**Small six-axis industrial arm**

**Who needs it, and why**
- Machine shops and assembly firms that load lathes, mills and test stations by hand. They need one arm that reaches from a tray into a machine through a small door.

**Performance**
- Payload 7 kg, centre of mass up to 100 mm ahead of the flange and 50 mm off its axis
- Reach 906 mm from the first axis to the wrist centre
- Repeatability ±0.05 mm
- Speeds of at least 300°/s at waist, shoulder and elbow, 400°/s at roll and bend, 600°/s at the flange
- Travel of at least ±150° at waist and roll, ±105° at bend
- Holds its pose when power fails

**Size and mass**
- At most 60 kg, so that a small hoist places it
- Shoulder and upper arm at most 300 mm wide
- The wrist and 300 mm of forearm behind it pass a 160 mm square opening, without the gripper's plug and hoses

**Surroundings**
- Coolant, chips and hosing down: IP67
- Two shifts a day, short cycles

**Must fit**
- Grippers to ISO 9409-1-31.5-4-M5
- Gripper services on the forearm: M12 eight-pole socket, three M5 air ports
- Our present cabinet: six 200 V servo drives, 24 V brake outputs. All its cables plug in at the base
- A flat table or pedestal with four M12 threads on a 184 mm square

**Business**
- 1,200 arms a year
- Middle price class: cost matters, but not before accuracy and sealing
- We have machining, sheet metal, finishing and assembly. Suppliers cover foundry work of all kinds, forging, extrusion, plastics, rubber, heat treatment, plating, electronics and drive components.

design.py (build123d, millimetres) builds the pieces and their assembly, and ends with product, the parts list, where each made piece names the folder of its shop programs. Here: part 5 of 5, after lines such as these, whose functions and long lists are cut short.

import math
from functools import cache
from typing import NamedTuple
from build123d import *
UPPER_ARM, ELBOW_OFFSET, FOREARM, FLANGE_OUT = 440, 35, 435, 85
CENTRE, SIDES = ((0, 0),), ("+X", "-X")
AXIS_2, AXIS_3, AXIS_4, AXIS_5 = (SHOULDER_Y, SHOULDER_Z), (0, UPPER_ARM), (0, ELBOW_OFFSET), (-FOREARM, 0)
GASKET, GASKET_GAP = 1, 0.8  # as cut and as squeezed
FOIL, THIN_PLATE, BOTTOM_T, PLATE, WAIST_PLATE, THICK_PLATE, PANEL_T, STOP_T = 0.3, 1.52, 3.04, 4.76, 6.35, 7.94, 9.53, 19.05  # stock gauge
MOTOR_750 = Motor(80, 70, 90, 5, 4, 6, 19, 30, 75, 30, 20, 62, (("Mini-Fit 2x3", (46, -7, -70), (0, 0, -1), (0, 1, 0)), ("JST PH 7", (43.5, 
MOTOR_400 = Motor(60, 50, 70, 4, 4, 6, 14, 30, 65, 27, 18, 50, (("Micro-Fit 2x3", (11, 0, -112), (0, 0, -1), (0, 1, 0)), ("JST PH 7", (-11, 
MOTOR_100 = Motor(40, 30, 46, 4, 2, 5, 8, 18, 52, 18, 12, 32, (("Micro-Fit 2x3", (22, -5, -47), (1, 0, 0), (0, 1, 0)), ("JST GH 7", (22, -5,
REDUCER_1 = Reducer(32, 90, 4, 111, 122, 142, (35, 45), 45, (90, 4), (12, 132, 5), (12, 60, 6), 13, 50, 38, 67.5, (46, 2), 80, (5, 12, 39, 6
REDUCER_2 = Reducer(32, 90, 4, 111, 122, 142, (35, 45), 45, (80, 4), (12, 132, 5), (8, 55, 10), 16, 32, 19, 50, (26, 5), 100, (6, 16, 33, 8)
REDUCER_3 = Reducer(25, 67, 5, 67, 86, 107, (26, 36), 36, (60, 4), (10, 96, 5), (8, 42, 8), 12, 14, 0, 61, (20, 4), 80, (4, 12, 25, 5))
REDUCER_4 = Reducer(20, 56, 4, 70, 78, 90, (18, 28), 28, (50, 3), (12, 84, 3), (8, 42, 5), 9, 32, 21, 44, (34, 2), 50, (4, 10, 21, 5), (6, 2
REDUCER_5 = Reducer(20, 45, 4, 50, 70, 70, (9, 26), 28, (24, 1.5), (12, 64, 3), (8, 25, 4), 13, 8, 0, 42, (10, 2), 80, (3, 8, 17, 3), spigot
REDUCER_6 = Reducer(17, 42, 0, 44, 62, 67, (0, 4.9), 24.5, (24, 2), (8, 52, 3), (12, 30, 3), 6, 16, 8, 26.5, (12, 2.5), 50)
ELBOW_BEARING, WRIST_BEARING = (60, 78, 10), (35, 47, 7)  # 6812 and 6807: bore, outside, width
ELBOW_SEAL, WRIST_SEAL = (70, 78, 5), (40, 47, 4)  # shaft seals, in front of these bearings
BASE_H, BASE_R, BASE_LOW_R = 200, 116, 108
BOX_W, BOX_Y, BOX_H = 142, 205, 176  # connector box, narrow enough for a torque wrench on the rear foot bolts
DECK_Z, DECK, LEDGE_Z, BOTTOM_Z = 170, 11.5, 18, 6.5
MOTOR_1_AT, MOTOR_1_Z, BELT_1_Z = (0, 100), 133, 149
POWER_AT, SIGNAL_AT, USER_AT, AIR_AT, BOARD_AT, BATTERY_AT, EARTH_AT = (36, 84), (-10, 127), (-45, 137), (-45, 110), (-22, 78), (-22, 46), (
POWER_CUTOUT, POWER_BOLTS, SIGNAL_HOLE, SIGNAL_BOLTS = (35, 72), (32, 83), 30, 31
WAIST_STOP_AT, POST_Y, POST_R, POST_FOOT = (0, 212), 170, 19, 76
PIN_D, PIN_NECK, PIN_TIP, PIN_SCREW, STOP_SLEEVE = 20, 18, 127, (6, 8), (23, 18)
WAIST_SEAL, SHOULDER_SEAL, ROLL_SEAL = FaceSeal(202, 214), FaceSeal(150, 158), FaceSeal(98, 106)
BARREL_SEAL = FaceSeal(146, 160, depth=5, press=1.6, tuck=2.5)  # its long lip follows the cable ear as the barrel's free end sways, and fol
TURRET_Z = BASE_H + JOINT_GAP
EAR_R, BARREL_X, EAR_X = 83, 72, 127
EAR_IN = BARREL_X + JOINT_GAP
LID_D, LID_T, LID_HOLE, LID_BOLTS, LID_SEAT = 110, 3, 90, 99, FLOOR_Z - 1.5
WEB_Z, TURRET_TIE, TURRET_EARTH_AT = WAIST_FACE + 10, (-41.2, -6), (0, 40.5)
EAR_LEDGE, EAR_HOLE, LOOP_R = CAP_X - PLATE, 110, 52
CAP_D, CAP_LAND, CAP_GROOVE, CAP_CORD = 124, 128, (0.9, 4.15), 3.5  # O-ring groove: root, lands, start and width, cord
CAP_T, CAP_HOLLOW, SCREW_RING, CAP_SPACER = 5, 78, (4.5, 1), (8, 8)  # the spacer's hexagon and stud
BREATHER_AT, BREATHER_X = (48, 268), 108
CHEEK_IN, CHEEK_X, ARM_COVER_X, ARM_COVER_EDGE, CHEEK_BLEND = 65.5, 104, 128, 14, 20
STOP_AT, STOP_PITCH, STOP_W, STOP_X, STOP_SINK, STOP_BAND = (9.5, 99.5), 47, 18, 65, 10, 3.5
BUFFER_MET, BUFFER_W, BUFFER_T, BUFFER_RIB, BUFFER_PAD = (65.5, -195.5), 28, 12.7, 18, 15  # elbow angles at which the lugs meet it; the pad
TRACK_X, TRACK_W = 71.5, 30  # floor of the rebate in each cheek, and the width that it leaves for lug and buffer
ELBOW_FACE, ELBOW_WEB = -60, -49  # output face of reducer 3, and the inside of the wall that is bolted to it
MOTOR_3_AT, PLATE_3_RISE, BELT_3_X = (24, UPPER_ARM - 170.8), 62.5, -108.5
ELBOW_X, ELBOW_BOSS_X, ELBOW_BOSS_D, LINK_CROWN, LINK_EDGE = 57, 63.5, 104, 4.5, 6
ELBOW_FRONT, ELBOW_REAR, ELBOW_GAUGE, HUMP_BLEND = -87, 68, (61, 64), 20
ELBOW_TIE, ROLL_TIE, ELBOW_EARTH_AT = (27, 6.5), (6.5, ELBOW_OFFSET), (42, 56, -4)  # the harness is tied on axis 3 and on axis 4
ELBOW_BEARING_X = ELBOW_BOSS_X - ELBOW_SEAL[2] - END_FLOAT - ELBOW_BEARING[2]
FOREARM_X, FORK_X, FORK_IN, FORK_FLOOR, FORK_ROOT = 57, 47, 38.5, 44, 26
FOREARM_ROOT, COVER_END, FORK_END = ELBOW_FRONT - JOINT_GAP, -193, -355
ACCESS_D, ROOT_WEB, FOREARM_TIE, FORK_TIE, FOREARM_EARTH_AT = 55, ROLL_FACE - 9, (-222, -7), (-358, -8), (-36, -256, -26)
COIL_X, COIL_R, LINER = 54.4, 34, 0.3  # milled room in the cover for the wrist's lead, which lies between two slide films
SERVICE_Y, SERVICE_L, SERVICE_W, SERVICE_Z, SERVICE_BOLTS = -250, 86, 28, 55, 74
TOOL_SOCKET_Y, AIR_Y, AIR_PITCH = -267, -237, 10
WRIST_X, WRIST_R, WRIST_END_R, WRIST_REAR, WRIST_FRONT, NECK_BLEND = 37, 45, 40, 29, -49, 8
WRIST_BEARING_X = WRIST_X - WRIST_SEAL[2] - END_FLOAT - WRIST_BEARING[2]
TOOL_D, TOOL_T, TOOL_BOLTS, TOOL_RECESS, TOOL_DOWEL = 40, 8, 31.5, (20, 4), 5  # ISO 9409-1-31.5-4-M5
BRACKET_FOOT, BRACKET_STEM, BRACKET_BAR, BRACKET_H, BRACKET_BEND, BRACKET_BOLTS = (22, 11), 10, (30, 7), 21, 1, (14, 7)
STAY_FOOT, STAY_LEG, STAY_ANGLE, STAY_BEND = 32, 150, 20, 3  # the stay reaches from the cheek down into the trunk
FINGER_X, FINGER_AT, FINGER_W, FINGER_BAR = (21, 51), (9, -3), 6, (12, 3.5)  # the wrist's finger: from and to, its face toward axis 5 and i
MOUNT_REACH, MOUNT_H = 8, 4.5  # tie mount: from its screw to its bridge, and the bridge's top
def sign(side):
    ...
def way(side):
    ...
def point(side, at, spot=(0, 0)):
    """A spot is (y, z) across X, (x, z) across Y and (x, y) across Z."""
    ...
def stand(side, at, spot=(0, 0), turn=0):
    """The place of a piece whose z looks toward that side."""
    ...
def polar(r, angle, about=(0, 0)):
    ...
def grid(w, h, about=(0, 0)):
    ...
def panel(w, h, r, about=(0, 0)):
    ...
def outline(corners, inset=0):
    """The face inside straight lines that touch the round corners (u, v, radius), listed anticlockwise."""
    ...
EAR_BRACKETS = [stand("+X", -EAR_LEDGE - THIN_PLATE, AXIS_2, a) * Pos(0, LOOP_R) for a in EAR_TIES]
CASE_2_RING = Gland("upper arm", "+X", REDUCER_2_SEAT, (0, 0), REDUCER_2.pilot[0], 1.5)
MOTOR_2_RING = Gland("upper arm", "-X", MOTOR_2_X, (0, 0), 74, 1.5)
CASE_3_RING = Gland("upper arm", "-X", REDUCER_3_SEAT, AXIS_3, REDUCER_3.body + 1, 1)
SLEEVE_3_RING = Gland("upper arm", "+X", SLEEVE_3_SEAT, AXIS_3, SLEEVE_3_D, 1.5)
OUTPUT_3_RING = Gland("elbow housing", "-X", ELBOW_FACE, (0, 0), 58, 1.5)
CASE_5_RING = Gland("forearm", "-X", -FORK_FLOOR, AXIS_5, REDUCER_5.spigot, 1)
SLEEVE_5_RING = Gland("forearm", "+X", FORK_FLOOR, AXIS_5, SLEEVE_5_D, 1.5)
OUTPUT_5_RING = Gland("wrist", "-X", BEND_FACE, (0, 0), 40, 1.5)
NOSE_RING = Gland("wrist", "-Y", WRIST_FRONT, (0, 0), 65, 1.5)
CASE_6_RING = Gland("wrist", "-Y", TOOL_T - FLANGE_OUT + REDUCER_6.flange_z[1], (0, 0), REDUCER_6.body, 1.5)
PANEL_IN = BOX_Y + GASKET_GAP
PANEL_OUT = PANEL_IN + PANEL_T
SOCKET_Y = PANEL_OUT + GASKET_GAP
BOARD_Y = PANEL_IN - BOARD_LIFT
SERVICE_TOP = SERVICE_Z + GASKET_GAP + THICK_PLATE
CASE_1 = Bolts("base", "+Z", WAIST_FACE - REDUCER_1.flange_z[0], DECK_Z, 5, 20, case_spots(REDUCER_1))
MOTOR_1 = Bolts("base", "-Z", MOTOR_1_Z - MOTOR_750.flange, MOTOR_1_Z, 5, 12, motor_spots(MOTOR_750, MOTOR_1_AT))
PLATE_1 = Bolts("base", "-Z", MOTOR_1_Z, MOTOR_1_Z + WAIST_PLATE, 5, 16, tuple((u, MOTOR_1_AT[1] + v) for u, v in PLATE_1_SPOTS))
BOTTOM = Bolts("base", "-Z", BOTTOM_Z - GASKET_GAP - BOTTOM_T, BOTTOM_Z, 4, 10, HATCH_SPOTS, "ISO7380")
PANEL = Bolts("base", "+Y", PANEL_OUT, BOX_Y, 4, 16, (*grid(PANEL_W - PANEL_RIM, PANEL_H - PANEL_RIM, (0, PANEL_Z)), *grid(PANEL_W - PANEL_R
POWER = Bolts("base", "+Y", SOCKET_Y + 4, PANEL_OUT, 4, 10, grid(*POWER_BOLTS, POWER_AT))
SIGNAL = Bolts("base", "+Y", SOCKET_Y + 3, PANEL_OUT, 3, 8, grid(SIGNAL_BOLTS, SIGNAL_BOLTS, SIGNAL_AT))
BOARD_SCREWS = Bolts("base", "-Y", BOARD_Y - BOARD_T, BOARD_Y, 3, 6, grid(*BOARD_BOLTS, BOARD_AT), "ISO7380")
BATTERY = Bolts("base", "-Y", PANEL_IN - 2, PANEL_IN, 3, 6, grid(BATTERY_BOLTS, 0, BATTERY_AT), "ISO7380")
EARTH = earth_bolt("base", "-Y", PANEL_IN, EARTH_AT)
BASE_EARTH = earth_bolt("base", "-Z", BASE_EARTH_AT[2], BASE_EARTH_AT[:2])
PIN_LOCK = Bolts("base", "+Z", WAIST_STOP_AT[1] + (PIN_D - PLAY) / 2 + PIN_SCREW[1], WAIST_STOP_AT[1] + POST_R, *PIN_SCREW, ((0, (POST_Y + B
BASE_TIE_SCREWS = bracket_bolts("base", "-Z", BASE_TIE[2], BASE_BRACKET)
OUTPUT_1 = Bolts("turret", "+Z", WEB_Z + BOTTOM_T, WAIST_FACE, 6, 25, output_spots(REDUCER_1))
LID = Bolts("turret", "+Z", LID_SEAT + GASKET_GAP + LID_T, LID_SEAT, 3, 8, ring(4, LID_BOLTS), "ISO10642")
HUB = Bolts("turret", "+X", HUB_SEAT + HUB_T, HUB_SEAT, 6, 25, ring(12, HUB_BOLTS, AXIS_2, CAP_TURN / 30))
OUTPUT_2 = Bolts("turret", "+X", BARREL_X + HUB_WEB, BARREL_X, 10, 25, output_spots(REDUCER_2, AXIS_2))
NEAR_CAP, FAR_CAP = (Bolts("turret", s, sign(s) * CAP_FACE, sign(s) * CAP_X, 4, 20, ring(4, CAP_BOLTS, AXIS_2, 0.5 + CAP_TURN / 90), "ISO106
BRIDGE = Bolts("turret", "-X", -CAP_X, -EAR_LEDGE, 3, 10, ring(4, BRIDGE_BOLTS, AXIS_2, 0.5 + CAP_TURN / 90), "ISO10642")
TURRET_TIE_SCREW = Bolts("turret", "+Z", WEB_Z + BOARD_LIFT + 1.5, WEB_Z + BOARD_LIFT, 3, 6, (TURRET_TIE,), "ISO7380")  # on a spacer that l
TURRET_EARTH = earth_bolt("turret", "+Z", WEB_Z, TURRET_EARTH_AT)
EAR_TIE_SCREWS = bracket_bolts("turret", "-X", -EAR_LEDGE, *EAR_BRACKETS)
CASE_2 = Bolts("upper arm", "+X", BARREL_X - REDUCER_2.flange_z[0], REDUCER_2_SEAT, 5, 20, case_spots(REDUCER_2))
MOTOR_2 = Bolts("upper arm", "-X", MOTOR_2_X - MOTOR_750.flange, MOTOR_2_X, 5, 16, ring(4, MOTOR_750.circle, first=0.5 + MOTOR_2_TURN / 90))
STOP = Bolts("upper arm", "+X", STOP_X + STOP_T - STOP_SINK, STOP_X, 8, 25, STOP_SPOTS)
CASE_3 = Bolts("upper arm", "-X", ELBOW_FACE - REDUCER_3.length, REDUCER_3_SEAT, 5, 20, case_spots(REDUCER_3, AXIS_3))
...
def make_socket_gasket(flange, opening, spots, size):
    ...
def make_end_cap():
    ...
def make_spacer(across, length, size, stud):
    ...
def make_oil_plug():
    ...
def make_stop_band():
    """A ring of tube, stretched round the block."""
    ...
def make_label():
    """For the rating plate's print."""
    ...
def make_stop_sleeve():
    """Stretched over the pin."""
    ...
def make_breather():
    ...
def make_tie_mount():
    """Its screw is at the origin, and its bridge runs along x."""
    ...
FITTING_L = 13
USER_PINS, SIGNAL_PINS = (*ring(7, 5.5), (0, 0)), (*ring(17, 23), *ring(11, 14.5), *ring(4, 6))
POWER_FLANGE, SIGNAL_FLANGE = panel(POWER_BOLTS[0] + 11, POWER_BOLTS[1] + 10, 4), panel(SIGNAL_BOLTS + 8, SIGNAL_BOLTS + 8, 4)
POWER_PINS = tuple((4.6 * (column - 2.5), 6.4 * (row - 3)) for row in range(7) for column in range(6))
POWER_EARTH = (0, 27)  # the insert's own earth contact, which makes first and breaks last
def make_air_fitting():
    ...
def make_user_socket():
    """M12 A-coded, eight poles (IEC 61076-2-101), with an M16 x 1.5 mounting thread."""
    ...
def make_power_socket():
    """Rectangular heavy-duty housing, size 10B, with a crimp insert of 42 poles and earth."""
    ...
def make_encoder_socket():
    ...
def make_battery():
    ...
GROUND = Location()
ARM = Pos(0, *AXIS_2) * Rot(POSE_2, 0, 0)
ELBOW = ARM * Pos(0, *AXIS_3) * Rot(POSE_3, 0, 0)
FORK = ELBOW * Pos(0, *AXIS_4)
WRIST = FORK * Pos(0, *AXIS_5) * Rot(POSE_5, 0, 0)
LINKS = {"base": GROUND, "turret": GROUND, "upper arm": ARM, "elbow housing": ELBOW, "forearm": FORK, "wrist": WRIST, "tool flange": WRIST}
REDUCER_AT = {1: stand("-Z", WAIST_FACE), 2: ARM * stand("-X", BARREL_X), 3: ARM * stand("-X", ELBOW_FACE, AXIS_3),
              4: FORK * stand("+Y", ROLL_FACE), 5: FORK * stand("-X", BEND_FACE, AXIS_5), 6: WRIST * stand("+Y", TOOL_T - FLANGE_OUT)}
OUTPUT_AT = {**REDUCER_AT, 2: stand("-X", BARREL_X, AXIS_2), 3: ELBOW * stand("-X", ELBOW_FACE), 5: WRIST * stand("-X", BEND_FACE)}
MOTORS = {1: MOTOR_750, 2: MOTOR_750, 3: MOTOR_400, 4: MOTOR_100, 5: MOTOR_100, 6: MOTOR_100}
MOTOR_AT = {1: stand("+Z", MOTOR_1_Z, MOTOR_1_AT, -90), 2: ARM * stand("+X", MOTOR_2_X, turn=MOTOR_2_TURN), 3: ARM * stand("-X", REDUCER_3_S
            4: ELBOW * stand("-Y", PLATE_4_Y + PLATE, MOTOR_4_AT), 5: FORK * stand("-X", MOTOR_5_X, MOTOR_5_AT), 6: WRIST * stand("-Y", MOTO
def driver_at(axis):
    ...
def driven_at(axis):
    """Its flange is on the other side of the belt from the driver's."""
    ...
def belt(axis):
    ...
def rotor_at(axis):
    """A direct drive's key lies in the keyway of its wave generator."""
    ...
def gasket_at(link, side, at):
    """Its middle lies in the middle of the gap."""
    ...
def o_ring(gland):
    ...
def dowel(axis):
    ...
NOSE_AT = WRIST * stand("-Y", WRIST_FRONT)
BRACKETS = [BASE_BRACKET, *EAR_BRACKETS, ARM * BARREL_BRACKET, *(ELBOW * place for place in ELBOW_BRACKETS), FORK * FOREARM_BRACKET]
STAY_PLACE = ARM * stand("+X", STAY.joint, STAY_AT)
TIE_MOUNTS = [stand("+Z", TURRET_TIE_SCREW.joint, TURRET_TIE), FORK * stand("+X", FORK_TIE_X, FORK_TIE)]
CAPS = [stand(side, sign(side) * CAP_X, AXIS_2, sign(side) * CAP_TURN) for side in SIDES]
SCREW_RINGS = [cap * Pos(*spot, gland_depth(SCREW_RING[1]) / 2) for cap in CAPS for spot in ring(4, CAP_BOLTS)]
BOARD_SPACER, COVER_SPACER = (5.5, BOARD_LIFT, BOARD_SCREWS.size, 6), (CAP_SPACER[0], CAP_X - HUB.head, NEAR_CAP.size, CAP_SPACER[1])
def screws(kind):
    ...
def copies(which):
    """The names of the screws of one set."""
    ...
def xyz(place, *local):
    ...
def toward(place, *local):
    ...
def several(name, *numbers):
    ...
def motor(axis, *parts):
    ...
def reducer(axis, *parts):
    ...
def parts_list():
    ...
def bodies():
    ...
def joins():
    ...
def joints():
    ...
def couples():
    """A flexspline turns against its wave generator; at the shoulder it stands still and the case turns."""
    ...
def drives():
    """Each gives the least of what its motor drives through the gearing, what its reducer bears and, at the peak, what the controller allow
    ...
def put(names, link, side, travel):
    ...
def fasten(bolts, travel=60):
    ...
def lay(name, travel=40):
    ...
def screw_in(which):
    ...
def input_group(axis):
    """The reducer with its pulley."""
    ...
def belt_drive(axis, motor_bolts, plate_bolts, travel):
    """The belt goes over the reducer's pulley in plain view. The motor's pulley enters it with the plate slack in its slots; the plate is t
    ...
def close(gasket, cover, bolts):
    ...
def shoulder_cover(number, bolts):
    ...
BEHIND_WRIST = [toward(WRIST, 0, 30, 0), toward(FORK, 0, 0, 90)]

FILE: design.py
def order():
    return [
        {"put": ["Base-1"]}, put("Rating label-1", GROUND, "-Y", 30), put("Connector gasket-1", GROUND, "+Y", 40),
        put("Waist stop pin-1", GROUND, "+Y", 90), fasten(PIN_LOCK), put("Waist stop sleeve-1", GROUND, "-Y", 30),
        input_group(1), put("@reducer 1", GROUND, "+Z", 90), fasten(CASE_1),
        *belt_drive(1, MOTOR_1, PLATE_1, 180),
        put("Cable bracket-1", GROUND, "-Z", 90), fasten(BASE_TIE_SCREWS, 90), fasten(BASE_EARTH, 170),
        {"group": "connectors", "steps": [
            {"put": ["Connector plate-1"]}, put(["Power gasket-1", "Encoder gasket-1"], GROUND, "+Y", 40),
            put(["Power socket-1", "Encoder socket-1", "User socket-1", *several("Air fitting", 1, 2, 3)], GROUND, "+Y", 40), fasten(POWER), fasten(SIGNAL),
            put([*several("Air fitting", 4, 5, 6), *several("Board spacer", 1, 2, 3, 4), "Battery-1"], GROUND, "-Y", 40), fasten(BATTERY),
            put("Battery board-1", GROUND, "-Y", 40), fasten(BOARD_SCREWS), fasten(EARTH)]},
        {"group": "turret", "steps": [{"put": ["Turret-1"]}, put(reducer(1, "dowel"), GROUND, "-Z", 30), put("Waist wear ring-1", GROUND, "-Z", 20),
                                      *({"put": [f"Shoulder wear ring-{k}"], "path": [list(-10 * way(side)), [0, 0, 180]]} for k, side in enumerate(SIDES, 1))]},
        put(["Waist tube-1", "Waist seal-1"], GROUND, "+Z", 90), put("@turret", GROUND, "+Z", 40),
        put(["Board spacer-5", "Waist clamp ring-1"], GROUND, "+Z", 60), fasten(OUTPUT_1), {"put": ["Tie mount-1"], "path": [[0, 0, 12], [20, 0, 0], [0, 0, 50]]}, fasten(TURRET_TIE_SCREW),
        put("Breather-1", GROUND, "+X", 40),
        # the harness comes up through the waist now, and is led on and tied link by link as the arm grows
        fasten(TURRET_EARTH), *close("Lid gasket-1", "Turret lid-1", LID),
        {"group": "upper arm", "steps": [
            {"put": ["Upper arm-1"]}, lay("Shoulder case", 90), put(reducer(2), ARM, "+X", 90), fasten(CASE_2, 90),
            lay("Shoulder motor", 130), put(["Barrel seal-1", "Cable bracket-4"], ARM, "-X", 130), fasten(BARREL_TIE_SCREWS, 130),
            *(put(f"Oil plug-{k}", ARM * place, "+Z", 30) for k, place in enumerate(OIL_WAYS, 1)),
            fasten(ARM_EARTH), put(["Shoulder seal-1", "Shoulder stop-1"], ARM, "+X", 130), fasten(STOP), put("Shoulder stop band-1", ARM, "+X", 40),
            *({"put": [f"Elbow buffer-{k}"], "path": [list(-20 * way(side)), toward(ARM, 0, 0, 170)]} for k, side in enumerate(SIDES, 1))]},
        # a greased slip of foil over each seal keeps its lip flat on the way in, and is pulled out afterwards
        put("@upper arm", ARM, "+Z", 200),
        {"group": "shoulder hub", "steps": [{"put": ["Shoulder hub-1"]}, put(reducer(2, "dowel"), GROUND, "-X", 30)]},
        put("@shoulder hub", GROUND, "+X", 80), fasten(HUB), fasten(OUTPUT_2, 90),
        put(several("Cover spacer", 1, 2, 3, 4), GROUND, "+X", 40), put(motor(2), ARM, "-X", 190), fasten(MOTOR_2, 170),
        *({"put": [f"Cable bracket-{k + 2}"], "path": [toward(place, 0, -4, 0), [-50, 0, 0]]} for k, place in enumerate(EAR_BRACKETS)), fasten(EAR_TIE_SCREWS),
        {"group": "elbow housing", "steps": [{"put": ["Elbow housing-1"]}, put(reducer(3, "dowel"), ELBOW, "-X", 30), put(["Elbow bearing outer ring-1", "Elbow bearing inner ring-1"], ELBOW, "+X", 30),
                                             put("Elbow seal-1", ELBOW, "+X", 30), lay("Elbow output")]},
        {"put": ["@elbow housing"], "path": [toward(ARM, 0, -12, 0), toward(ARM, 0, 0, 200)]},
        lay("Elbow case"), input_group(3), put("@reducer 3", ARM, "-X", 70), fasten(CASE_3), put("Elbow clamp ring-1", ARM, "+X", 200), fasten(OUTPUT_3, 200),
        lay("Elbow sleeve"), put("Elbow sleeve-1", ARM, "+X", 70), fasten(SLEEVE_3),
        *belt_drive(3, MOTOR_3, PLATE_3, 150),
        # motor 3 is plugged in; the harness is tied to the stay, which is then slid down into the trunk
        {"put": ["Harness stay-1"], "path": [toward(STAY_PLACE * STAY_KNEE, 0, 110, 0), [80, 0, 0]]}, fasten(STAY),
        input_group(4), put("@reducer 4", ELBOW, "-Y", 70), fasten(CASE_4),
        *belt_drive(4, MOTOR_4, PLATE_4, 140),
        put(several("Cable bracket", 5, 6), ELBOW, "+Y", 120), fasten(ELBOW_TIE_SCREWS, 120), fasten(ELBOW_EARTH),
        {"group": "forearm", "steps": [{"put": ["Forearm-1"]}, put(reducer(4, "dowel"), FORK, "+Y", 30), put("Roll wear ring-1", FORK, "+Y", 20)]},
        put(["Roll tube-1", "Roll seal-1"], FORK, "-Y", 70), put("@forearm", FORK, "-Y", 30), put("Roll clamp ring-1", FORK, "-Y", 420), fasten(OUTPUT_4, 420), put("Access cap-1", FORK, "-Y", 150),
        put(["Cable bracket-7", "Tie mount-2"], FORK, "+X", 100), fasten(FOREARM_TIE_SCREWS, 110), fasten(FORK_TIE_SCREW), fasten(FOREARM_EARTH, 110),
        {"group": "wrist body", "steps": [{"put": ["Wrist body-1"]}, put(reducer(5, "dowel"), WRIST, "-X", 30), put(["Wrist bearing outer ring-1", "Wrist bearing inner ring-1"], WRIST, "+X", 30),
                                          put("Wrist seal-1", WRIST, "+X", 30), lay("Bend output")]},
        put("@wrist body", FORK, "-Y", 120), lay("Bend case"), input_group(5), put("@reducer 5", FORK, "-X", 50), fasten(CASE_5), fasten(OUTPUT_5, 100),
        lay("Wrist sleeve"), put("Wrist sleeve-1", FORK, "+X", 40), fasten(SLEEVE_5), put("Sleeve liner-1", FORK, "+X", 20),
        {"put": ["Cable finger-1"], "path": [toward(WRIST, 0, 0.5, 0), [-36, 0, 0], *BEHIND_WRIST]}, {"put": copies(FINGER), "path": BEHIND_WRIST},
        *belt_drive(5, MOTOR_5, PLATE_5, 120),
        {"group": "nose", "steps": [
            {"put": ["Nose-1"]}, lay("Flange case"), put(reducer(6), WRIST, "-Y", 40), fasten(CASE_6), put(motor(6), WRIST, "+Y", 40), fasten(MOTOR_6, 100),
            put("Tool flange-1", WRIST, "-Y", 20), fasten(OUTPUT_6), screw_in("grease plug")]},
        lay("Nose"), put("@nose", WRIST, "-Y", 100), fasten(NOSE),
        {"group": "service plate", "steps": [{"put": ["Service plate-1"]}, put("User socket-2", FORK, "+Z", 30), put(several("Air fitting", 7, 8, 9), FORK, "-Z", 30), screw_in("air plugs")]},
        *close("Service gasket-1", "@service plate", SERVICE),
        # the last plugs go in, and then the covers go on
        put("@connectors", GROUND, "+Y", 50), fasten(PANEL), put("Cover bridge-1", GROUND, "-X", 40), fasten(BRIDGE), *shoulder_cover(1, NEAR_CAP), *shoulder_cover(2, FAR_CAP),
        *close("Arm gasket-1", "Arm cover-1", ARM_COVERS["+X"]), *close("Arm gasket-2", "Arm belt cover-1", ARM_COVERS["-X"]),
        *close("Elbow gasket-1", "Elbow cover-1", ELBOW_COVER),
        {"group": "forearm cover", "steps": [{"put": ["Forearm cover-1"]}, put("Cover liner-1", FORK, "-X", 20)]},
        *close("Forearm gasket-1", "@forearm cover", FOREARM_COVERS["+X"]), *close("Forearm gasket-2", "Forearm belt cover-1", FOREARM_COVERS["-X"]),
        *({"put": names, "path": BEHIND_WRIST} for names in (["Wrist gasket-1"], ["Wrist cap-1"], copies(WRIST_CAP))),
        *close("Bottom gasket-1", "Bottom plate-1", BOTTOM),
    ]


# ================================================================ harness
# The cabinet is left out; all its lines end at the connector plate.
#   200 V three-phase from six servo drives (4.2, 4.2, 2.6, 1, 1 and 1 A; three times that at peak) -> power socket -> U, V and W of each motor
#   Protective earth -> the power socket's leading earth contact -> one welded star splice -> each motor, and a screw of its own on connector plate,
#     base, turret, upper arm, elbow housing and forearm; the wrist through the bare seat of motor 6. No casting is more than 0.08 ohm from the contact.
#   24 V from six brake outputs (0.4 A each) -> power socket -> each spring-applied brake
#   5 V (0.1 A each) and an RS-485 pair from each drive -> encoder socket -> one screened quad to each encoder; the drain has a pin at both ends.
#     The supply cores are 0.14 mm2, but for the wrist's short lead: encoder 6 loses 0.12 V when warm
#   3.6 V (60 uA each) from the cell -> 250 mA fuse and diode on the battery board -> each encoder
#   24 V user lines (0.5 A each) and three air lines -> service plate on the forearm
#   The stop buttons act in the cabinet: they cut the drives and the brake outputs, and the brakes close.
MOTOR_WIRES = {MOTOR_750: ("AWG20", 4.2), MOTOR_400: ("AWG22", 2.6), MOTOR_100: ("AWG24", 1.0)}
USER_COLOURS = ("white", "brown", "green", "yellow", "grey", "pink", "blue", "red")
EARTH_WIRE = "AWG18"
EARTHS = {"plate": (EARTH, (-1, 0, 0)), "base": (BASE_EARTH, (1, 0, 0)), "turret": (TURRET_EARTH, (-1, 0.25, 0)), "arm": (ARM_EARTH, (0, 0, -1)),
          "elbow": (ELBOW_EARTH, (-1, 0, 1)), "forearm": (FOREARM_EARTH, (0, 1, 1))}  # screw, and the way its wire leaves
# plug pairs in the forearm, at which the service plate and the wrist's lead come off
PAIRS = {"tool": ("Micro-Fit 2x4", (27, -258, 31)), "motor6": ("Micro-Fit 2x3", (22, -258, -33)), "encoder6": ("PicoBlade 7", (22, -258, -18))}


def motor_ends(axis):
    place, holder = MOTOR_AT[axis], motor(axis, "encoder" if MOTORS[axis] == MOTOR_400 else "stator")[0]
    return {name: {"on": holder, "by": plug, "at": xyz(place, *mouth), "out": toward(place, *out), "row": toward(place, *row)}
            for name, (plug, mouth, out, row) in zip((f"motor{axis}", f"encoder{axis}"), MOTORS[axis].sockets)}


def socket_end(copy, by, place, pins=()):
    end = {"on": copy, "by": by, "at": xyz(place), "out": toward(place, 0, 0, 1)}
    return end | ({"pins": {str(k): xyz(place, *spot, 0) for k, spot in enumerate(pins, 1)}} if pins else {})


def bracket_tie(number, bundle, end=1, side=1):
    """On one end of the bar, over the foot (side 1) or away from it."""
    place = BRACKETS[number - 1]
    return {"tie": f"Cable bracket-{number}", "at": xyz(place, end * BRACKET_STEM, (THIN_PLATE + side * (THIN_PLATE + bundle)) / 2, BRACKET_H), "along": toward(place, 1, 0, 0)}


def stem_tie(copy, place, at, along):
    return {"tie": copy, "at": xyz(place, *at), "along": toward(place, *along)}


def mount_tie(number, bundle):
    place = TIE_MOUNTS[number - 1]
    return {"tie": f"Tie mount-{number}", "at": xyz(place, 0, MOUNT_REACH, MOUNT_H + bundle / 2), "along": toward(place, 1, 0, 0)}


def breakout(link, at, along):
    return {"at": xyz(link, *at), "along": toward(link, *Vector(along).normalized())}


def lead(link, *points):
    return [xyz(link, *p) for p in points]


def round_axis_1(*stations):
    """Points (radius, angle, z)."""
    return lead(GROUND, *((*polar(r, angle), z) for r, angle, z in stations))


def round_axis_4(*stations):
    """Points (y, radius, angle)."""
    return lead(FORK, *(point("Y", y, polar(r, angle)) for y, r, angle in stations))


def round_motor_2(*stations):
    """Points (distance from the middle plane, degrees forward of upright) of the loop that rolls between ear and barrel."""
    return lead(GROUND, *((-x, *polar(LOOP_R + 10, 90 + angle, AXIS_2)) for x, angle in stations))


def round_axis_5(*stations):
    """Points (radius, angle) of the flat coil that winds up under the forearm cover like a clock spring."""
    return lead(FORK, *((FORK_X + 3, *polar(r, angle, AXIS_5)) for r, angle in stations))


def earth_end(bolts, out):
    link = LINKS[bolts.link]
    return {"on": copies(bolts)[0], "by": "ring M4", "at": xyz(link, *point(bolts.side, bolts.joint, bolts.spots[0])), "out": toward(link, *Vector(out).normalized()), "row": toward(link, *way(bolts.side))}


def pair_half(name, out, mate):
    """The arm's halves get their housings after they have come through axis 4."""
    plug, at = PAIRS[name]
    return {"by": plug, "at": xyz(FORK, *at), "out": toward(FORK, 0, out, 0), "row": toward(FORK, 0, 0, 1), "body": "forearm", "mates": mate, "fitted_in_place": out > 0}

def motor_wires(axis):
    """Net, wire and amps, by the pins of its plug."""
    size, amps = MOTOR_WIRES[MOTORS[axis]]
    lines = [(f"U{axis}", size, "red", amps), (f"V{axis}", size, "white", amps), (f"W{axis}", size, "black", amps), (f"BRAKE{axis}+", "AWG26", "yellow", 0.4), (f"BRAKE{axis}-", "AWG26", "blue", 0.4),
             ("PE", EARTH_WIRE if axis == 6 else size, "green-yellow", 0)]
    return {pin: (net, f"{gauge} flex PTFE 600 V {colour}", load) for pin, (net, gauge, colour, load) in enumerate(lines, 1)}


def encoder_cable(axis, start, first, plug, supply=0.14, d=2.4):
    cores = [(f"ENC{axis}_5V", f"orange {supply} mm2", 0.1), (f"ENC{axis}_GND", f"grey {supply} mm2", 0.1),
             (f"DATA{axis}+", "blue 0.05 mm2", 0.02), (f"DATA{axis}-", "violet 0.05 mm2", 0.02), (f"SCREEN{axis}", "black 0.05 mm2", 0)]
    return {"kind": f"2x{supply} + 2x0.05 screened twisted quad robot cable", "d": d, "from": start, "to": plug, "cores": [[net, str(first + k), str(k + 1), *rest] for k, (net, *rest) in enumerate(cores)]}


def backup_wires(axis, start, first, plug):
    return [[net, f"{start}.{first + k}", f"{plug}.{6 + k}", f"AWG28 flex PTFE {colour}", 0.001] for k, (net, colour) in enumerate(((f"BAT{axis}", "pink"), ("GND", "brown")))]


def braided(*via):
    return {"via": list(via), "cover": "braid"}


def arm_harness():
    ends = {"power": socket_end("Power socket-1", "ferrule", stand("-Y", PANEL_IN, POWER_AT), POWER_PINS),  # crimped contacts
            "signal": socket_end("Encoder socket-1", "solder", stand("-Y", PANEL_IN, SIGNAL_AT), SIGNAL_PINS),
            "user": socket_end("User socket-1", "solder", stand("-Y", PANEL_OUT - 7, USER_AT), USER_PINS),
            "backup": {"board": "Battery board-1", "ref": "J3"},
            "star": {"by": "splice", "at": [40, 165, 120], "along": [0, 0, 1]},
            **{f"{name} earth": earth_end(*screw) for name, screw in EARTHS.items()},
            **{name: end | {"fitted_in_place": axis == 5} for axis in range(1, 6) for name, end in motor_ends(axis).items()},
            "tool": pair_half("tool", 1, "Tool lead.plug"), "motor6": pair_half("motor6", 1, "Wrist lead.power"), "encoder6": pair_half("encoder6", 1, "Wrist lead.signal")}
    ends["power"]["pins"]["PE"] = xyz(stand("-Y", PANEL_IN, POWER_AT), *POWER_EARTH, 0)
    wires = [["PE", "power.PE", "star.1", "AWG14 flex PTFE green-yellow"], *(["PE", "star.1", f"{name} earth.1", f"{EARTH_WIRE} flex PTFE green-yellow"] for name in EARTHS)]
    cables = [encoder_cable(axis, "signal", 5 * axis - 4, f"encoder{axis}") for axis in MOTORS]
    for axis in MOTORS:
        wires += [[net, "star.1" if net == "PE" else f"power.{6 * axis - 6 + pin}", f"motor{axis}.{pin}", *rest] for pin, (net, *rest) in motor_wires(axis).items()]
        wires += backup_wires(axis, "backup", 2 * axis - 1, f"encoder{axis}")
    wires += [[f"USER{pin}", f"user.{pin}", f"tool.{pin}", f"AWG26 flex PTFE {colour}", 0.5] for pin, colour in enumerate(USER_COLOURS, 1)]
    for k, (below, above) in enumerate(zip(BASE_AIR, TOOL_AIR), 1):
        ends[f"inlet{k}"] = socket_end(f"Air fitting-{k + 3}", "fitting", stand("-Y", PANEL_IN - FITTING_L, below))
        ends[f"outlet{k}"] = socket_end(f"Air fitting-{k + 6}", "fitting", FORK * stand("-Z", SERVICE_Z + GASKET_GAP - FITTING_L, above))
        cables.append({"kind": "PU hose 4x2.5", "d": 4, "from": f"inlet{k}", "to": f"outlet{k}"})
    # what lies deep is closed while a hand still reaches it: in the turret before its lid, in the barrel before motor 2, at motor 3 before the stay
    turret_open, barrel_open = {"after": copies(TURRET_EARTH)[0]}, {"after": copies(OUTPUT_2)[0]}
    ends["turret earth"] |= turret_open
    for name in motor_ends(3):
        ends[name]["after"] = copies(PLATE_3)[0]
    leg = STAY_PLACE * STAY_KNEE
    holds = {"panel": breakout(GROUND, (-2, 158, 105), (1, 0, -0.6)), "corner": breakout(GROUND, (52, 135, 60), (0, -1, -0.2)), "foot": breakout(GROUND, (54, 66, 51), (0.1, -1, 0)),
             "base": bracket_tie(1, 15, 1, -1), "turret": mount_tie(1, 15) | turret_open, "ear": bracket_tie(3, 15, -1), "loop start": bracket_tie(2, 16), "loop end": bracket_tie(4, 17) | barrel_open,
             "barrel": breakout(ARM, (-14, 18, 70), (-0.1, 0.7, 0.7)),
             "trunk": stem_tie("Harness stay-1", leg, (0, 12 - STAY_LEG, BOTTOM_T + 7), (0, 1, 0)), "cheek": stem_tie("Harness stay-1", leg, (BRACKET_STEM / 2 + 1, -25, BOTTOM_T / 2), (0, 1, 0)),
             "elbow": bracket_tie(5, 13, 1, -1), "roll": stem_tie("Cable bracket-6", BRACKETS[5], (0, -ROLL_TIE[0], 13), (0, 0, 1)), "forearm": bracket_tie(7, 12, -1, -1)}
    runs = [["signal", 60, "panel"], ["user", 85, "panel"], ["backup", 66, "panel"], ["inlet1", 63, "panel"], ["inlet2", 65, "panel"], ["inlet3", 67, "panel"],
            # these are long enough for the connector plate to come off and swing aside when the cell is changed
            ["panel", 90, [26, 162, 88], [48, 158, 68], "corner"], ["power", 125, [26, 182, 70], [20, 170, 44], [44, 160, 44], "corner"], ["corner", 80, [54, 160, 85], "star"],
            ["plate earth", 95, [12, 192, 144], [20, 172, 146], "star"], ["base earth", 50, [54, 163, 146], "star"],
            ["turret", 100, [-36, 46, 231], [-62, 28, 234], [-62, 6, 236], "turret earth"],
            ["corner", 71, "foot"], ["foot", 75, "motor1"], ["foot", 52, "encoder1"], ["foot", 37, "base"],
            # a spiral on the floor of the base opens and closes with the waist, and so takes up much of its turn
            braided("base", 520, *round_axis_1((66, -15, 46), (70, -60, 42), (70, -105, 42), (66, -150, 46), (54, -190, 56), (30, -225, 76), (6, -260, 112), (0, 0, 150), (0, 0, 205), (12, 180, 234)), "turret"),
            braided("turret", 220, *lead(GROUND, (-75, 0, 243), (-94, 4, 275), (-96, 20, 320), (-95, 31, 360)), "ear"),
            braided("ear", 90, *round_motor_2((95, -45), (95, -10)), "loop start"),
            braided("loop start", 390, *round_motor_2((95, 60), (95, 90), (94, 120), (82, 150), (53, 165), (24, 150), (11, 120), (10, 90), (10, 60), (10, 35)), "loop end"),
            braided("loop end", 47, "barrel"),
            ["barrel", 120, *lead(ARM, (-45, 40, 56), (-80, 48, 33)), "motor2"], ["barrel", 105, *lead(ARM, (-45, 28, 62), (-80, 33, 50)), "encoder2"],
            braided("barrel", 115, *lead(ARM, (8, 30, 112)), "trunk"), ["trunk", 128, "motor3"], ["trunk", 138, *lead(ARM, (52, 12, 230), (48, 13, 262)), "encoder3"],
            ["trunk", 116, "cheek"], ["cheek", 64, "arm earth"],
            # one wide bow leads from the trunk onto axis 3; it keeps its shape, and takes up the elbow's turn as twist over its whole length
            braided("trunk", 350, *lead(ARM, (80, 13, 265), (108, 10, 335), (108, 6, 395), (75, 0, 432)), "elbow"),
            braided("elbow", 215, *lead(ELBOW, (-8, -8, -4), (-27, 12, -16), (-27, 44, -12), (-14, 56, 14), (-3, 32, 33), (0, 0, 35)), "roll"),
            ["elbow", 130, *lead(ELBOW, (5, 4, 8), (24, 18, 28), (44, 18, 52)), "motor4"], ["elbow", 145, *lead(ELBOW, (0, 2, 6), (20, 14, 24), (44, 10, 50)), "encoder4"],
            ["elbow", 95, *lead(ELBOW, (4, 8, 0), (12, 42, 12)), "elbow earth"],
            # a helix in the root of the forearm opens and closes with the roll
            braided("roll", 415, *lead(FORK, (0, -33, 0), (0, -104, 0)),
                    *round_axis_4((-124, 22, -125), (-132, 36, -70), (-140, 38, -10), (-148, 38, 50), (-156, 38, 110), (-164, 38, 170), (-172, 34, 230), (-182, 22, 280)), "forearm"),
            ["forearm", 69, "outlet1"], ["forearm", 63, "outlet2"], ["forearm", 62, "outlet3"], ["forearm", 80, "tool"], ["forearm", 52, "forearm earth"],
            ["forearm", 62, "motor5"], ["forearm", 67, "encoder5"], ["forearm", 75, "motor6"], ["forearm", 70, "encoder6"]]
    return {"name": "Arm", "after": copies(SERVICE)[0], "ends": ends, "holds": holds, "runs": runs, "wires": wires, "cables": cables}


def wrist_lead():
    ends = {"power": pair_half("motor6", -1, "Arm.motor6"), "signal": pair_half("encoder6", -1, "Arm.encoder6"), **motor_ends(6)}
    finger = {"tie": "Cable finger-1", "at": xyz(WRIST, FINGER_X[1] - FINGER_BAR[1] / 2, FINGER_AT[0] - 2.6, FINGER_AT[1] + 5), "along": toward(WRIST, 0, 0, 1)}
    holds = {"plugs": breakout(FORK, (26, -305, -30), (0.2, -1, 0)), "fork": mount_tie(2, 4.6), "wrist": finger}
    runs = [["power", 41, "plugs"], ["signal", 49, "plugs"], braided("plugs", 74, *lead(FORK, (42, -332, -14)), "fork"),
            braided("fork", 326, *round_axis_5((47, -10), (32, -35), (29, -80), (32, -125), (33, -170), (32, -210), (28, -260), (22, -330), (20, -405), (24, -465), (25, -515), (22, -560), (15, -595)), "wrist"),
            ["wrist", 28, "motor6"], ["wrist", 37, "encoder6"]]
    wires = [[net, f"power.{pin}", f"motor6.{pin}", *rest] for pin, (net, *rest) in motor_wires(6).items()] + backup_wires(6, "signal", 6, "encoder6")
    return {"name": "Wrist lead", "after": copies(SERVICE)[0], "ends": ends, "holds": holds, "runs": runs, "wires": wires, "cables": [encoder_cable(6, "signal", 1, "encoder6", 0.05, 2)]}


def tool_lead():
    ends = {"socket": socket_end("User socket-2", "solder", FORK * stand("-Z", SERVICE_TOP - 7, (0, TOOL_SOCKET_Y)), USER_PINS), "plug": pair_half("tool", -1, "Arm.tool")}
    return {"name": "Tool lead", "after": copies(SERVICE)[0], "ends": ends, "runs": [["socket", 68, *lead(FORK, (2, -272, 36), (14, -284, 31)), "plug"]],
            "wires": [[f"USER{pin}", f"plug.{pin}", f"socket.{pin}", f"AWG26 flex PTFE {colour}", 0.5] for pin, colour in enumerate(USER_COLOURS, 1)]}


def battery_lead():
    """Inlet J2 stays free for the next cell."""
    cell = {"on": "Battery-1", "by": "lead", "at": xyz(stand("-Y", PANEL_IN, BATTERY_AT), 27, 0, 7), "out": [1, 0, 0]}
    return {"name": "Battery lead", "after": copies(BOARD_SCREWS)[0], "ends": {"cell": cell, "inlet": {"board": "Battery board-1", "ref": "J1"}},
            "runs": [["cell", 70, [14, 188, 52], [-5, 176, 66], "inlet"]], "wires": [["CELL1", "cell.1", "inlet.1", "AWG26 red", 0.001], ["GND", "cell.2", "inlet.2", "AWG26 black", 0.001]]}


if __name__ == "__main__":
    assembly = Compound(children=[
        GROUND * make_base(),  # Base-1
        GROUND * make_turret(),  # Turret-1
        ARM * make_upper_arm(),  # Upper arm-1
        ELBOW * make_elbow_housing(),  # Elbow housing-1
        FORK * make_forearm(),  # Forearm-1
        WRIST * make_wrist_body(),  # Wrist body-1
        NOSE_AT * make_nose(),  # Nose-1
        WRIST * stand("-Y", TOOL_T - FLANGE_OUT) * make_tool_flange(),  # Tool flange-1
        Pos(0, 0, BOTTOM.head) * make_bottom_plate(),  # Bottom plate-1
        stand("-Y", PANEL_OUT) * make_connector_plate(),  # Connector plate-1
        Pos(0, 0, LID_SEAT + GASKET_GAP) * make_turret_lid(),  # Turret lid-1
        *[place * make_shoulder_cover() for place in CAPS],  # Shoulder cover
        ARM * make_arm_cover(),  # Arm cover-1
        ARM * make_arm_belt_cover(),  # Arm belt cover-1
        ELBOW * make_elbow_cover(),  # Elbow cover-1
        FORK * make_forearm_cover(),  # Forearm cover-1
        FORK * make_forearm_belt_cover(),  # Forearm belt cover-1
        FORK * Pos(0, 0, SERVICE_Z + GASKET_GAP) * make_service_plate(),  # Service plate-1
        WRIST * make_wrist_cap(),  # Wrist cap-1
        gasket_at(GROUND, "-Z", BOTTOM_Z) * make_gasket("bottom"),  # Bottom gasket-1
        gasket_at(GROUND, "+Y", BOX_Y) * make_gasket("connector"),  # Connector gasket-1
        gasket_at(GROUND, "+Z", LID_SEAT) * make_gasket("lid"),  # Lid gasket-1
        *[gasket_at(ARM, side, sign(side) * CHEEK_X) * make_gasket("arm") for side in SIDES],  # Arm gasket
        gasket_at(ELBOW, "+Y", ELBOW_REAR) * make_gasket("elbow"),  # Elbow gasket-1
        *[gasket_at(FORK, side, sign(side) * FORK_X) * make_gasket("forearm") for side in SIDES],  # Forearm gasket
        gasket_at(FORK, "+Z", SERVICE_Z) * make_gasket("service"),  # Service gasket-1
        gasket_at(WRIST, "+Y", WRIST_REAR) * make_gasket("wrist"),  # Wrist gasket-1
        REDUCER_AT[1] * make_reducer_case(REDUCER_1),  # Waist reducer case-1
        REDUCER_AT[1] * make_output_bearing(REDUCER_1),  # Waist crossed rollers-1
        OUTPUT_AT[1] * make_flexspline(REDUCER_1),  # Waist flexspline-1
        REDUCER_AT[1] * make_wave_generator(REDUCER_1),  # Waist wave generator-1
        REDUCER_AT[2] * make_reducer_case(REDUCER_2),  # Shoulder reducer case-1
        REDUCER_AT[2] * make_output_bearing(REDUCER_2),  # Shoulder crossed rollers-1
        OUTPUT_AT[2] * make_flexspline(REDUCER_2),  # Shoulder flexspline-1
        REDUCER_AT[2] * make_wave_generator(REDUCER_2),  # Shoulder wave generator-1
        REDUCER_AT[3] * make_reducer_case(REDUCER_3),  # Elbow reducer case-1
        REDUCER_AT[3] * make_output_bearing(REDUCER_3),  # Elbow crossed rollers-1
        OUTPUT_AT[3] * make_flexspline(REDUCER_3),  # Elbow flexspline-1
        REDUCER_AT[3] * make_wave_generator(REDUCER_3),  # Elbow wave generator-1
        REDUCER_AT[4] * make_reducer_case(REDUCER_4),  # Roll reducer case-1
        REDUCER_AT[4] * make_output_bearing(REDUCER_4),  # Roll crossed rollers-1
        OUTPUT_AT[4] * make_flexspline(REDUCER_4),  # Roll flexspline-1
        REDUCER_AT[4] * make_wave_generator(REDUCER_4),  # Roll wave generator-1
        REDUCER_AT[5] * make_reducer_case(REDUCER_5),  # Bend reducer case-1
        REDUCER_AT[5] * make_output_bearing(REDUCER_5),  # Bend crossed rollers-1
        OUTPUT_AT[5] * make_flexspline(REDUCER_5),  # Bend flexspline-1
        REDUCER_AT[5] * make_wave_generator(REDUCER_5),  # Bend wave generator-1
        REDUCER_AT[6] * make_reducer_case(REDUCER_6),  # Flange reducer case-1
        REDUCER_AT[6] * make_output_bearing(REDUCER_6),  # Flange crossed rollers-1
        OUTPUT_AT[6] * make_flexspline(REDUCER_6),  # Flange flexspline-1
        REDUCER_AT[6] * make_wave_generator(REDUCER_6),  # Flange wave generator-1
        *[MOTOR_AT[axis] * make_stator(MOTOR_750) for axis in (1, 2)],  # Motor 750 W stator
        *[MOTOR_AT[axis] * make_brake(MOTOR_750) for axis in (1, 2)],  # Motor 750 W brake
        *[MOTOR_AT[axis] * make_encoder(MOTOR_750) for axis in (1, 2)],  # Motor 750 W encoder
        *[rotor_at(axis) * make_rotor(MOTOR_750) for axis in (1, 2)],  # Motor 750 W rotor
        *[MOTOR_AT[axis] * make_stator(MOTOR_400) for axis in (3,)],  # Motor 400 W stator
        *[MOTOR_AT[axis] * make_brake(MOTOR_400) for axis in (3,)],  # Motor 400 W brake
        *[MOTOR_AT[axis] * make_encoder(MOTOR_400) for axis in (3,)],  # Motor 400 W encoder
        *[rotor_at(axis) * make_rotor(MOTOR_400) for axis in (3,)],  # Motor 400 W rotor
        *[MOTOR_AT[axis] * make_stator(MOTOR_100) for axis in (4, 5, 6)],  # Motor 100 W stator
        *[MOTOR_AT[axis] * make_brake(MOTOR_100) for axis in (4, 5, 6)],  # Motor 100 W brake
        *[MOTOR_AT[axis] * make_encoder(MOTOR_100) for axis in (4, 5, 6)],  # Motor 100 W encoder
        *[rotor_at(axis) * make_rotor(MOTOR_100) for axis in (4, 5, 6)],  # Motor 100 W rotor
        stand("+Z", MOTOR_1_Z, MOTOR_1_AT) * make_waist_motor_plate(),  # Waist motor plate-1
        ARM * stand("+X", PLATE_3.head, MOTOR_3_AT) * make_elbow_motor_plate(),  # Elbow motor plate-1
        MOTOR_AT[4] * make_roll_motor_plate(),  # Roll motor plate-1
        MOTOR_AT[5] * Rot(0, 0, 90) * make_bend_motor_plate(),  # Bend motor plate-1
        driven_at(1) * make_waist_pulley(),  # Waist pulley-1
        driver_at(1) * make_waist_motor_pulley(),  # Waist motor pulley-1
        *[place * make_elbow_pulley() for place in (driven_at(3), driver_at(3))],  # Elbow pulley
        driven_at(4) * make_roll_pulley(),  # Roll pulley-1
        *[place * make_wrist_pulley() for place in (driver_at(4), driver_at(5), driven_at(5))],  # Wrist pulley
        belt(1),  # Waist belt-1
        belt(3),  # Elbow belt-1
        belt(4),  # Roll belt-1
        belt(5),  # Bend belt-1
        stand("+X", BARREL_X, AXIS_2) * make_shoulder_hub(),  # Shoulder hub-1
        dowel(1),  # Waist dowel-1
        dowel(2),  # Shoulder dowel-1
        dowel(3),  # Elbow dowel-1
        dowel(4),  # Roll dowel-1
        dowel(5),  # Bend dowel-1
        stand("+Z", WEB_Z) * make_clamp_ring(REDUCER_1),  # Waist clamp ring-1
        ELBOW * stand("+X", ELBOW_WEB) * make_clamp_ring(REDUCER_3),  # Elbow clamp ring-1
        FORK * stand("-Y", ROOT_WEB) * make_clamp_ring(REDUCER_4),  # Roll clamp ring-1
        stand("-Z", TURRET_Z) * make_wear_ring("waist"),  # Waist wear ring-1
        *[stand(other(side), sign(side) * EAR_IN, AXIS_2) * make_wear_ring("shoulder") for side in SIDES],  # Shoulder wear ring
        FORK * stand("+Y", FOREARM_ROOT) * make_wear_ring("roll"),  # Roll wear ring-1
        ARM * stand("+X", STOP_X, STOP_AT) * make_shoulder_stop(),  # Shoulder stop-1
        ARM * stand("+X", STOP_X, STOP_AT) * make_stop_band(),  # Shoulder stop band-1
        ARM * stand("+X", ELBOW_BEARING_X, AXIS_3) * make_elbow_sleeve(),  # Elbow sleeve-1
        FORK * stand("+X", WRIST_BEARING_X, AXIS_5) * make_wrist_sleeve(),  # Wrist sleeve-1
        REDUCER_AT[1] * make_waist_tube(),  # Waist tube-1
        REDUCER_AT[4] * make_roll_tube(),  # Roll tube-1
        ELBOW * stand("+X", ELBOW_BEARING_X) * make_bearing_ring(ELBOW_BEARING, True),  # Elbow bearing outer ring-1
        ELBOW * stand("+X", ELBOW_BEARING_X) * make_bearing_ring(ELBOW_BEARING, False),  # Elbow bearing inner ring-1
        WRIST * stand("+X", WRIST_BEARING_X) * make_bearing_ring(WRIST_BEARING, True),  # Wrist bearing outer ring-1
        WRIST * stand("+X", WRIST_BEARING_X) * make_bearing_ring(WRIST_BEARING, False),  # Wrist bearing inner ring-1
        Pos(0, 0, BASE_H - WAIST_SEAL.depth) * make_waist_seal(),  # Waist seal-1
        ARM * stand("+X", BARREL_X - SHOULDER_SEAL.depth) * make_shoulder_seal(),  # Shoulder seal-1
        ARM * stand("-X", BARREL_SEAL.depth - BARREL_X) * make_barrel_seal(),  # Barrel seal-1
        FORK * stand("-Y", ELBOW_FRONT + ROLL_SEAL.depth) * make_roll_seal(),  # Roll seal-1
        ELBOW * stand("+X", ELBOW_BOSS_X - ELBOW_SEAL[2]) * make_shaft_seal(*ELBOW_SEAL),  # Elbow seal-1
        WRIST * stand("+X", WRIST_X - WRIST_SEAL[2]) * make_shaft_seal(*WRIST_SEAL),  # Wrist seal-1
        *[place * Pos(0, 0, CAP_GROOVE[0] + CAP_GROOVE[1] / 2) * make_o_ring(CAP_D, CAP_CORD) for place in CAPS],  # Cover O-ring
        *[place * make_o_ring(*SCREW_RING) for place in SCREW_RINGS],  # Screw O-ring
        o_ring(CASE_2_RING),  # Shoulder case O-ring-1
        o_ring(MOTOR_2_RING),  # Shoulder motor O-ring-1
        *[ARM * place * Pos(0, 0, -1) * make_oil_plug() for place in OIL_WAYS],  # Oil plug
        o_ring(CASE_3_RING),  # Elbow case O-ring-1
        o_ring(SLEEVE_3_RING),  # Elbow sleeve O-ring-1
        o_ring(OUTPUT_3_RING),  # Elbow output O-ring-1
        o_ring(CASE_5_RING),  # Bend case O-ring-1
        o_ring(SLEEVE_5_RING),  # Wrist sleeve O-ring-1
        o_ring(OUTPUT_5_RING),  # Bend output O-ring-1
        o_ring(NOSE_RING),  # Nose O-ring-1
        o_ring(CASE_6_RING),  # Flange case O-ring-1
        FORK * stand("-Y", FORK_END) * make_end_cap(),  # Access cap-1
        CAPS[1] * Pos(0, 0, -PLATE) * make_cover_bridge(),  # Cover bridge-1
        *[stand("+X", HUB.head, spot) * make_spacer(*COVER_SPACER) for spot in NEAR_CAP.spots],  # Cover spacer
        *[ARM * place * make_elbow_buffer() for place in (stand("+X", TRACK_X - BUFFER_T, AXIS_3), stand("-X", BUFFER_T - TRACK_X, AXIS_3, 180))],  # Elbow buffer
        GROUND * make_label(),  # Rating label-1
        stand("-Y", BOX_Y, WAIST_STOP_AT) * make_waist_stop_pin(),  # Waist stop pin-1
        stand("+Y", PIN_TIP, WAIST_STOP_AT) * make_stop_sleeve(),  # Waist stop sleeve-1
        stand("+X", BREATHER_X, BREATHER_AT) * make_breather(),  # Breather-1
        *[place * make_cable_bracket() for place in BRACKETS],  # Cable bracket
        STAY_PLACE * make_harness_stay(),  # Harness stay-1
        WRIST * stand("-Y", WRIST_REAR) * make_cable_finger(),  # Cable finger-1
        FORK * stand("+X", COIL_X - LINER) * make_liner("cover"),  # Cover liner-1
        FORK * stand("+X", SLEEVE_5.head, AXIS_5) * make_liner("sleeve"),  # Sleeve liner-1
        *[place * make_tie_mount() for place in TIE_MOUNTS],  # Tie mount
        stand("+Y", SOCKET_Y, POWER_AT) * make_power_socket(),  # Power socket-1
        stand("+Y", SOCKET_Y, SIGNAL_AT) * make_encoder_socket(),  # Encoder socket-1
        stand("+Y", (PANEL_OUT + SOCKET_Y - GASKET) / 2, POWER_AT) * make_socket_gasket(POWER_FLANGE, outline(panel(*POWER_CUTOUT, 5.5)), grid(*POWER_BOLTS), POWER.size),  # Power gasket-1
        stand("+Y", (PANEL_OUT + SOCKET_Y - GASKET) / 2, SIGNAL_AT) * make_socket_gasket(SIGNAL_FLANGE, disc(SIGNAL_HOLE), grid(SIGNAL_BOLTS, SIGNAL_BOLTS), SIGNAL.size),  # Encoder gasket-1
        stand("+Y", PANEL_OUT, USER_AT) * make_user_socket(),  # User socket-1
        FORK * stand("+Z", SERVICE_TOP, (0, TOOL_SOCKET_Y)) * make_user_socket(),  # User socket-2
        *[stand(side, at, spot) * make_air_fitting() for side, at in (("+Y", PANEL_OUT), ("-Y", PANEL_IN)) for spot in BASE_AIR],  # Air fitting
        *[FORK * stand("-Z", SERVICE_Z + GASKET_GAP, spot) * make_air_fitting() for spot in TOOL_AIR],  # Air fitting
        stand("-Y", BOARD_Y, BOARD_AT) * make_battery_board(),  # Battery board-1
        *[place * make_spacer(*BOARD_SPACER) for place in (*(stand("-Y", PANEL_IN, spot) for spot in BOARD_SCREWS.spots), stand("+Z", WEB_Z, TURRET_TIE))],  # Board spacer
        stand("-Y", PANEL_IN, BATTERY_AT) * make_battery(),  # Battery-1
        *screws("DIN6900 M4x8"),  # Earth screw M4x8
        *screws("ISO10642 M3x8"),  # Countersunk screw M3x8
        *screws("ISO10642 M3x10"),  # Countersunk screw M3x10
        *screws("ISO10642 M4x14"),  # Countersunk screw M4x14
        *screws("ISO10642 M4x20"),  # Countersunk screw M4x20
        *screws("ISO10642 M4x25"),  # Countersunk screw M4x25
        *screws("ISO4026 M3x6"),  # Set screw M3x6
        *screws("ISO4026 M4x6"),  # Set screw M4x6
        *screws("ISO4026 M4x12"),  # Set screw M4x12
        *screws("ISO4026 M5x4"),  # Set screw M5x4
        *screws("ISO4026 M6x8"),  # Set screw M6x8
        *screws("ISO4762 M3x8"),  # Cap screw M3x8
        *screws("ISO4762 M3x10"),  # Cap screw M3x10
        *screws("ISO4762 M3x20"),  # Cap screw M3x20
        *screws("ISO4762 M3x22"),  # Cap screw M3x22

        *screws("ISO4762 M3x30"),  # Cap screw M3x30
        *screws("ISO4762 M4x5"),  # Cap screw M4x5
        *screws("ISO4762 M4x10"),  # Cap screw M4x10
        *screws("ISO4762 M4x12"),  # Cap screw M4x12
        *screws("ISO4762 M4x16"),  # Cap screw M4x16
        *screws("ISO4762 M5x12"),  # Cap screw M5x12
        *screws("ISO4762 M5x16"),  # Cap screw M5x16
        *screws("ISO4762 M5x20"),  # Cap screw M5x20
        *screws("ISO4762 M6x25"),  # Cap screw M6x25
        *screws("ISO4762 M8x25"),  # Cap screw M8x25
        *screws("ISO4762 M10x25"),  # Cap screw M10x25
        *screws("ISO7380 M3x6"),  # Button screw M3x6
        *screws("ISO7380 M4x10"),  # Button screw M4x10
    ])
    product = {
        "name": "Six-axis industrial robot arm, 7 kg, 906 mm",
        "yearly": 1200,
        "pieces": parts_list(),
        "bodies": bodies(),
        "joins": joins(),
        "joints": joints(),
        "couples": couples(),
        "bends": [["Barrel seal-1", "Turret-1"]],  # the lip is drawn as moulded; the cable ear presses it aside
        "drives": drives(),
        "tools": [{"on": "Tool flange-1", "at": xyz(WRIST, 0, -FLANGE_OUT, 0), "payload_kg": 7}],
        "carries": [{"on": ["Tool flange-1"], "newtons": 70}],
        "harnesses": [arm_harness(), wrist_lead(), tool_lead(), battery_lead()],
        "order": order(),
        "show": [{"move": {"waist": -85, "shoulder": 50, "elbow": -45, "bend": -5}, "seconds": 1.2},
                 {"move": {"shoulder": 72, "elbow": -48, "bend": -24}, "seconds": 0.6},
                 {"move": {"waist": 0, "shoulder": 14, "elbow": -75, "roll": 120, "bend": 20, "flange": 180}, "seconds": 1.5},
                 {"move": {"waist": 90, "shoulder": 50, "elbow": -45, "roll": 0, "bend": -5, "flange": 360}, "seconds": 1.5},
                 {"move": {"shoulder": 72, "elbow": -48, "bend": -24}, "seconds": 0.6},
                 {"move": {"waist": 0, "shoulder": 0, "elbow": 0, "bend": 0, "flange": 0}, "seconds": 1.2}],
        "stands": False,
        "mounted": ["Base-1"],
        "spec": {"grams": 52000, "ip": 67, "volts": 200, "mates": [["Tool flange-1", "PCD 31.5"]]},
    }
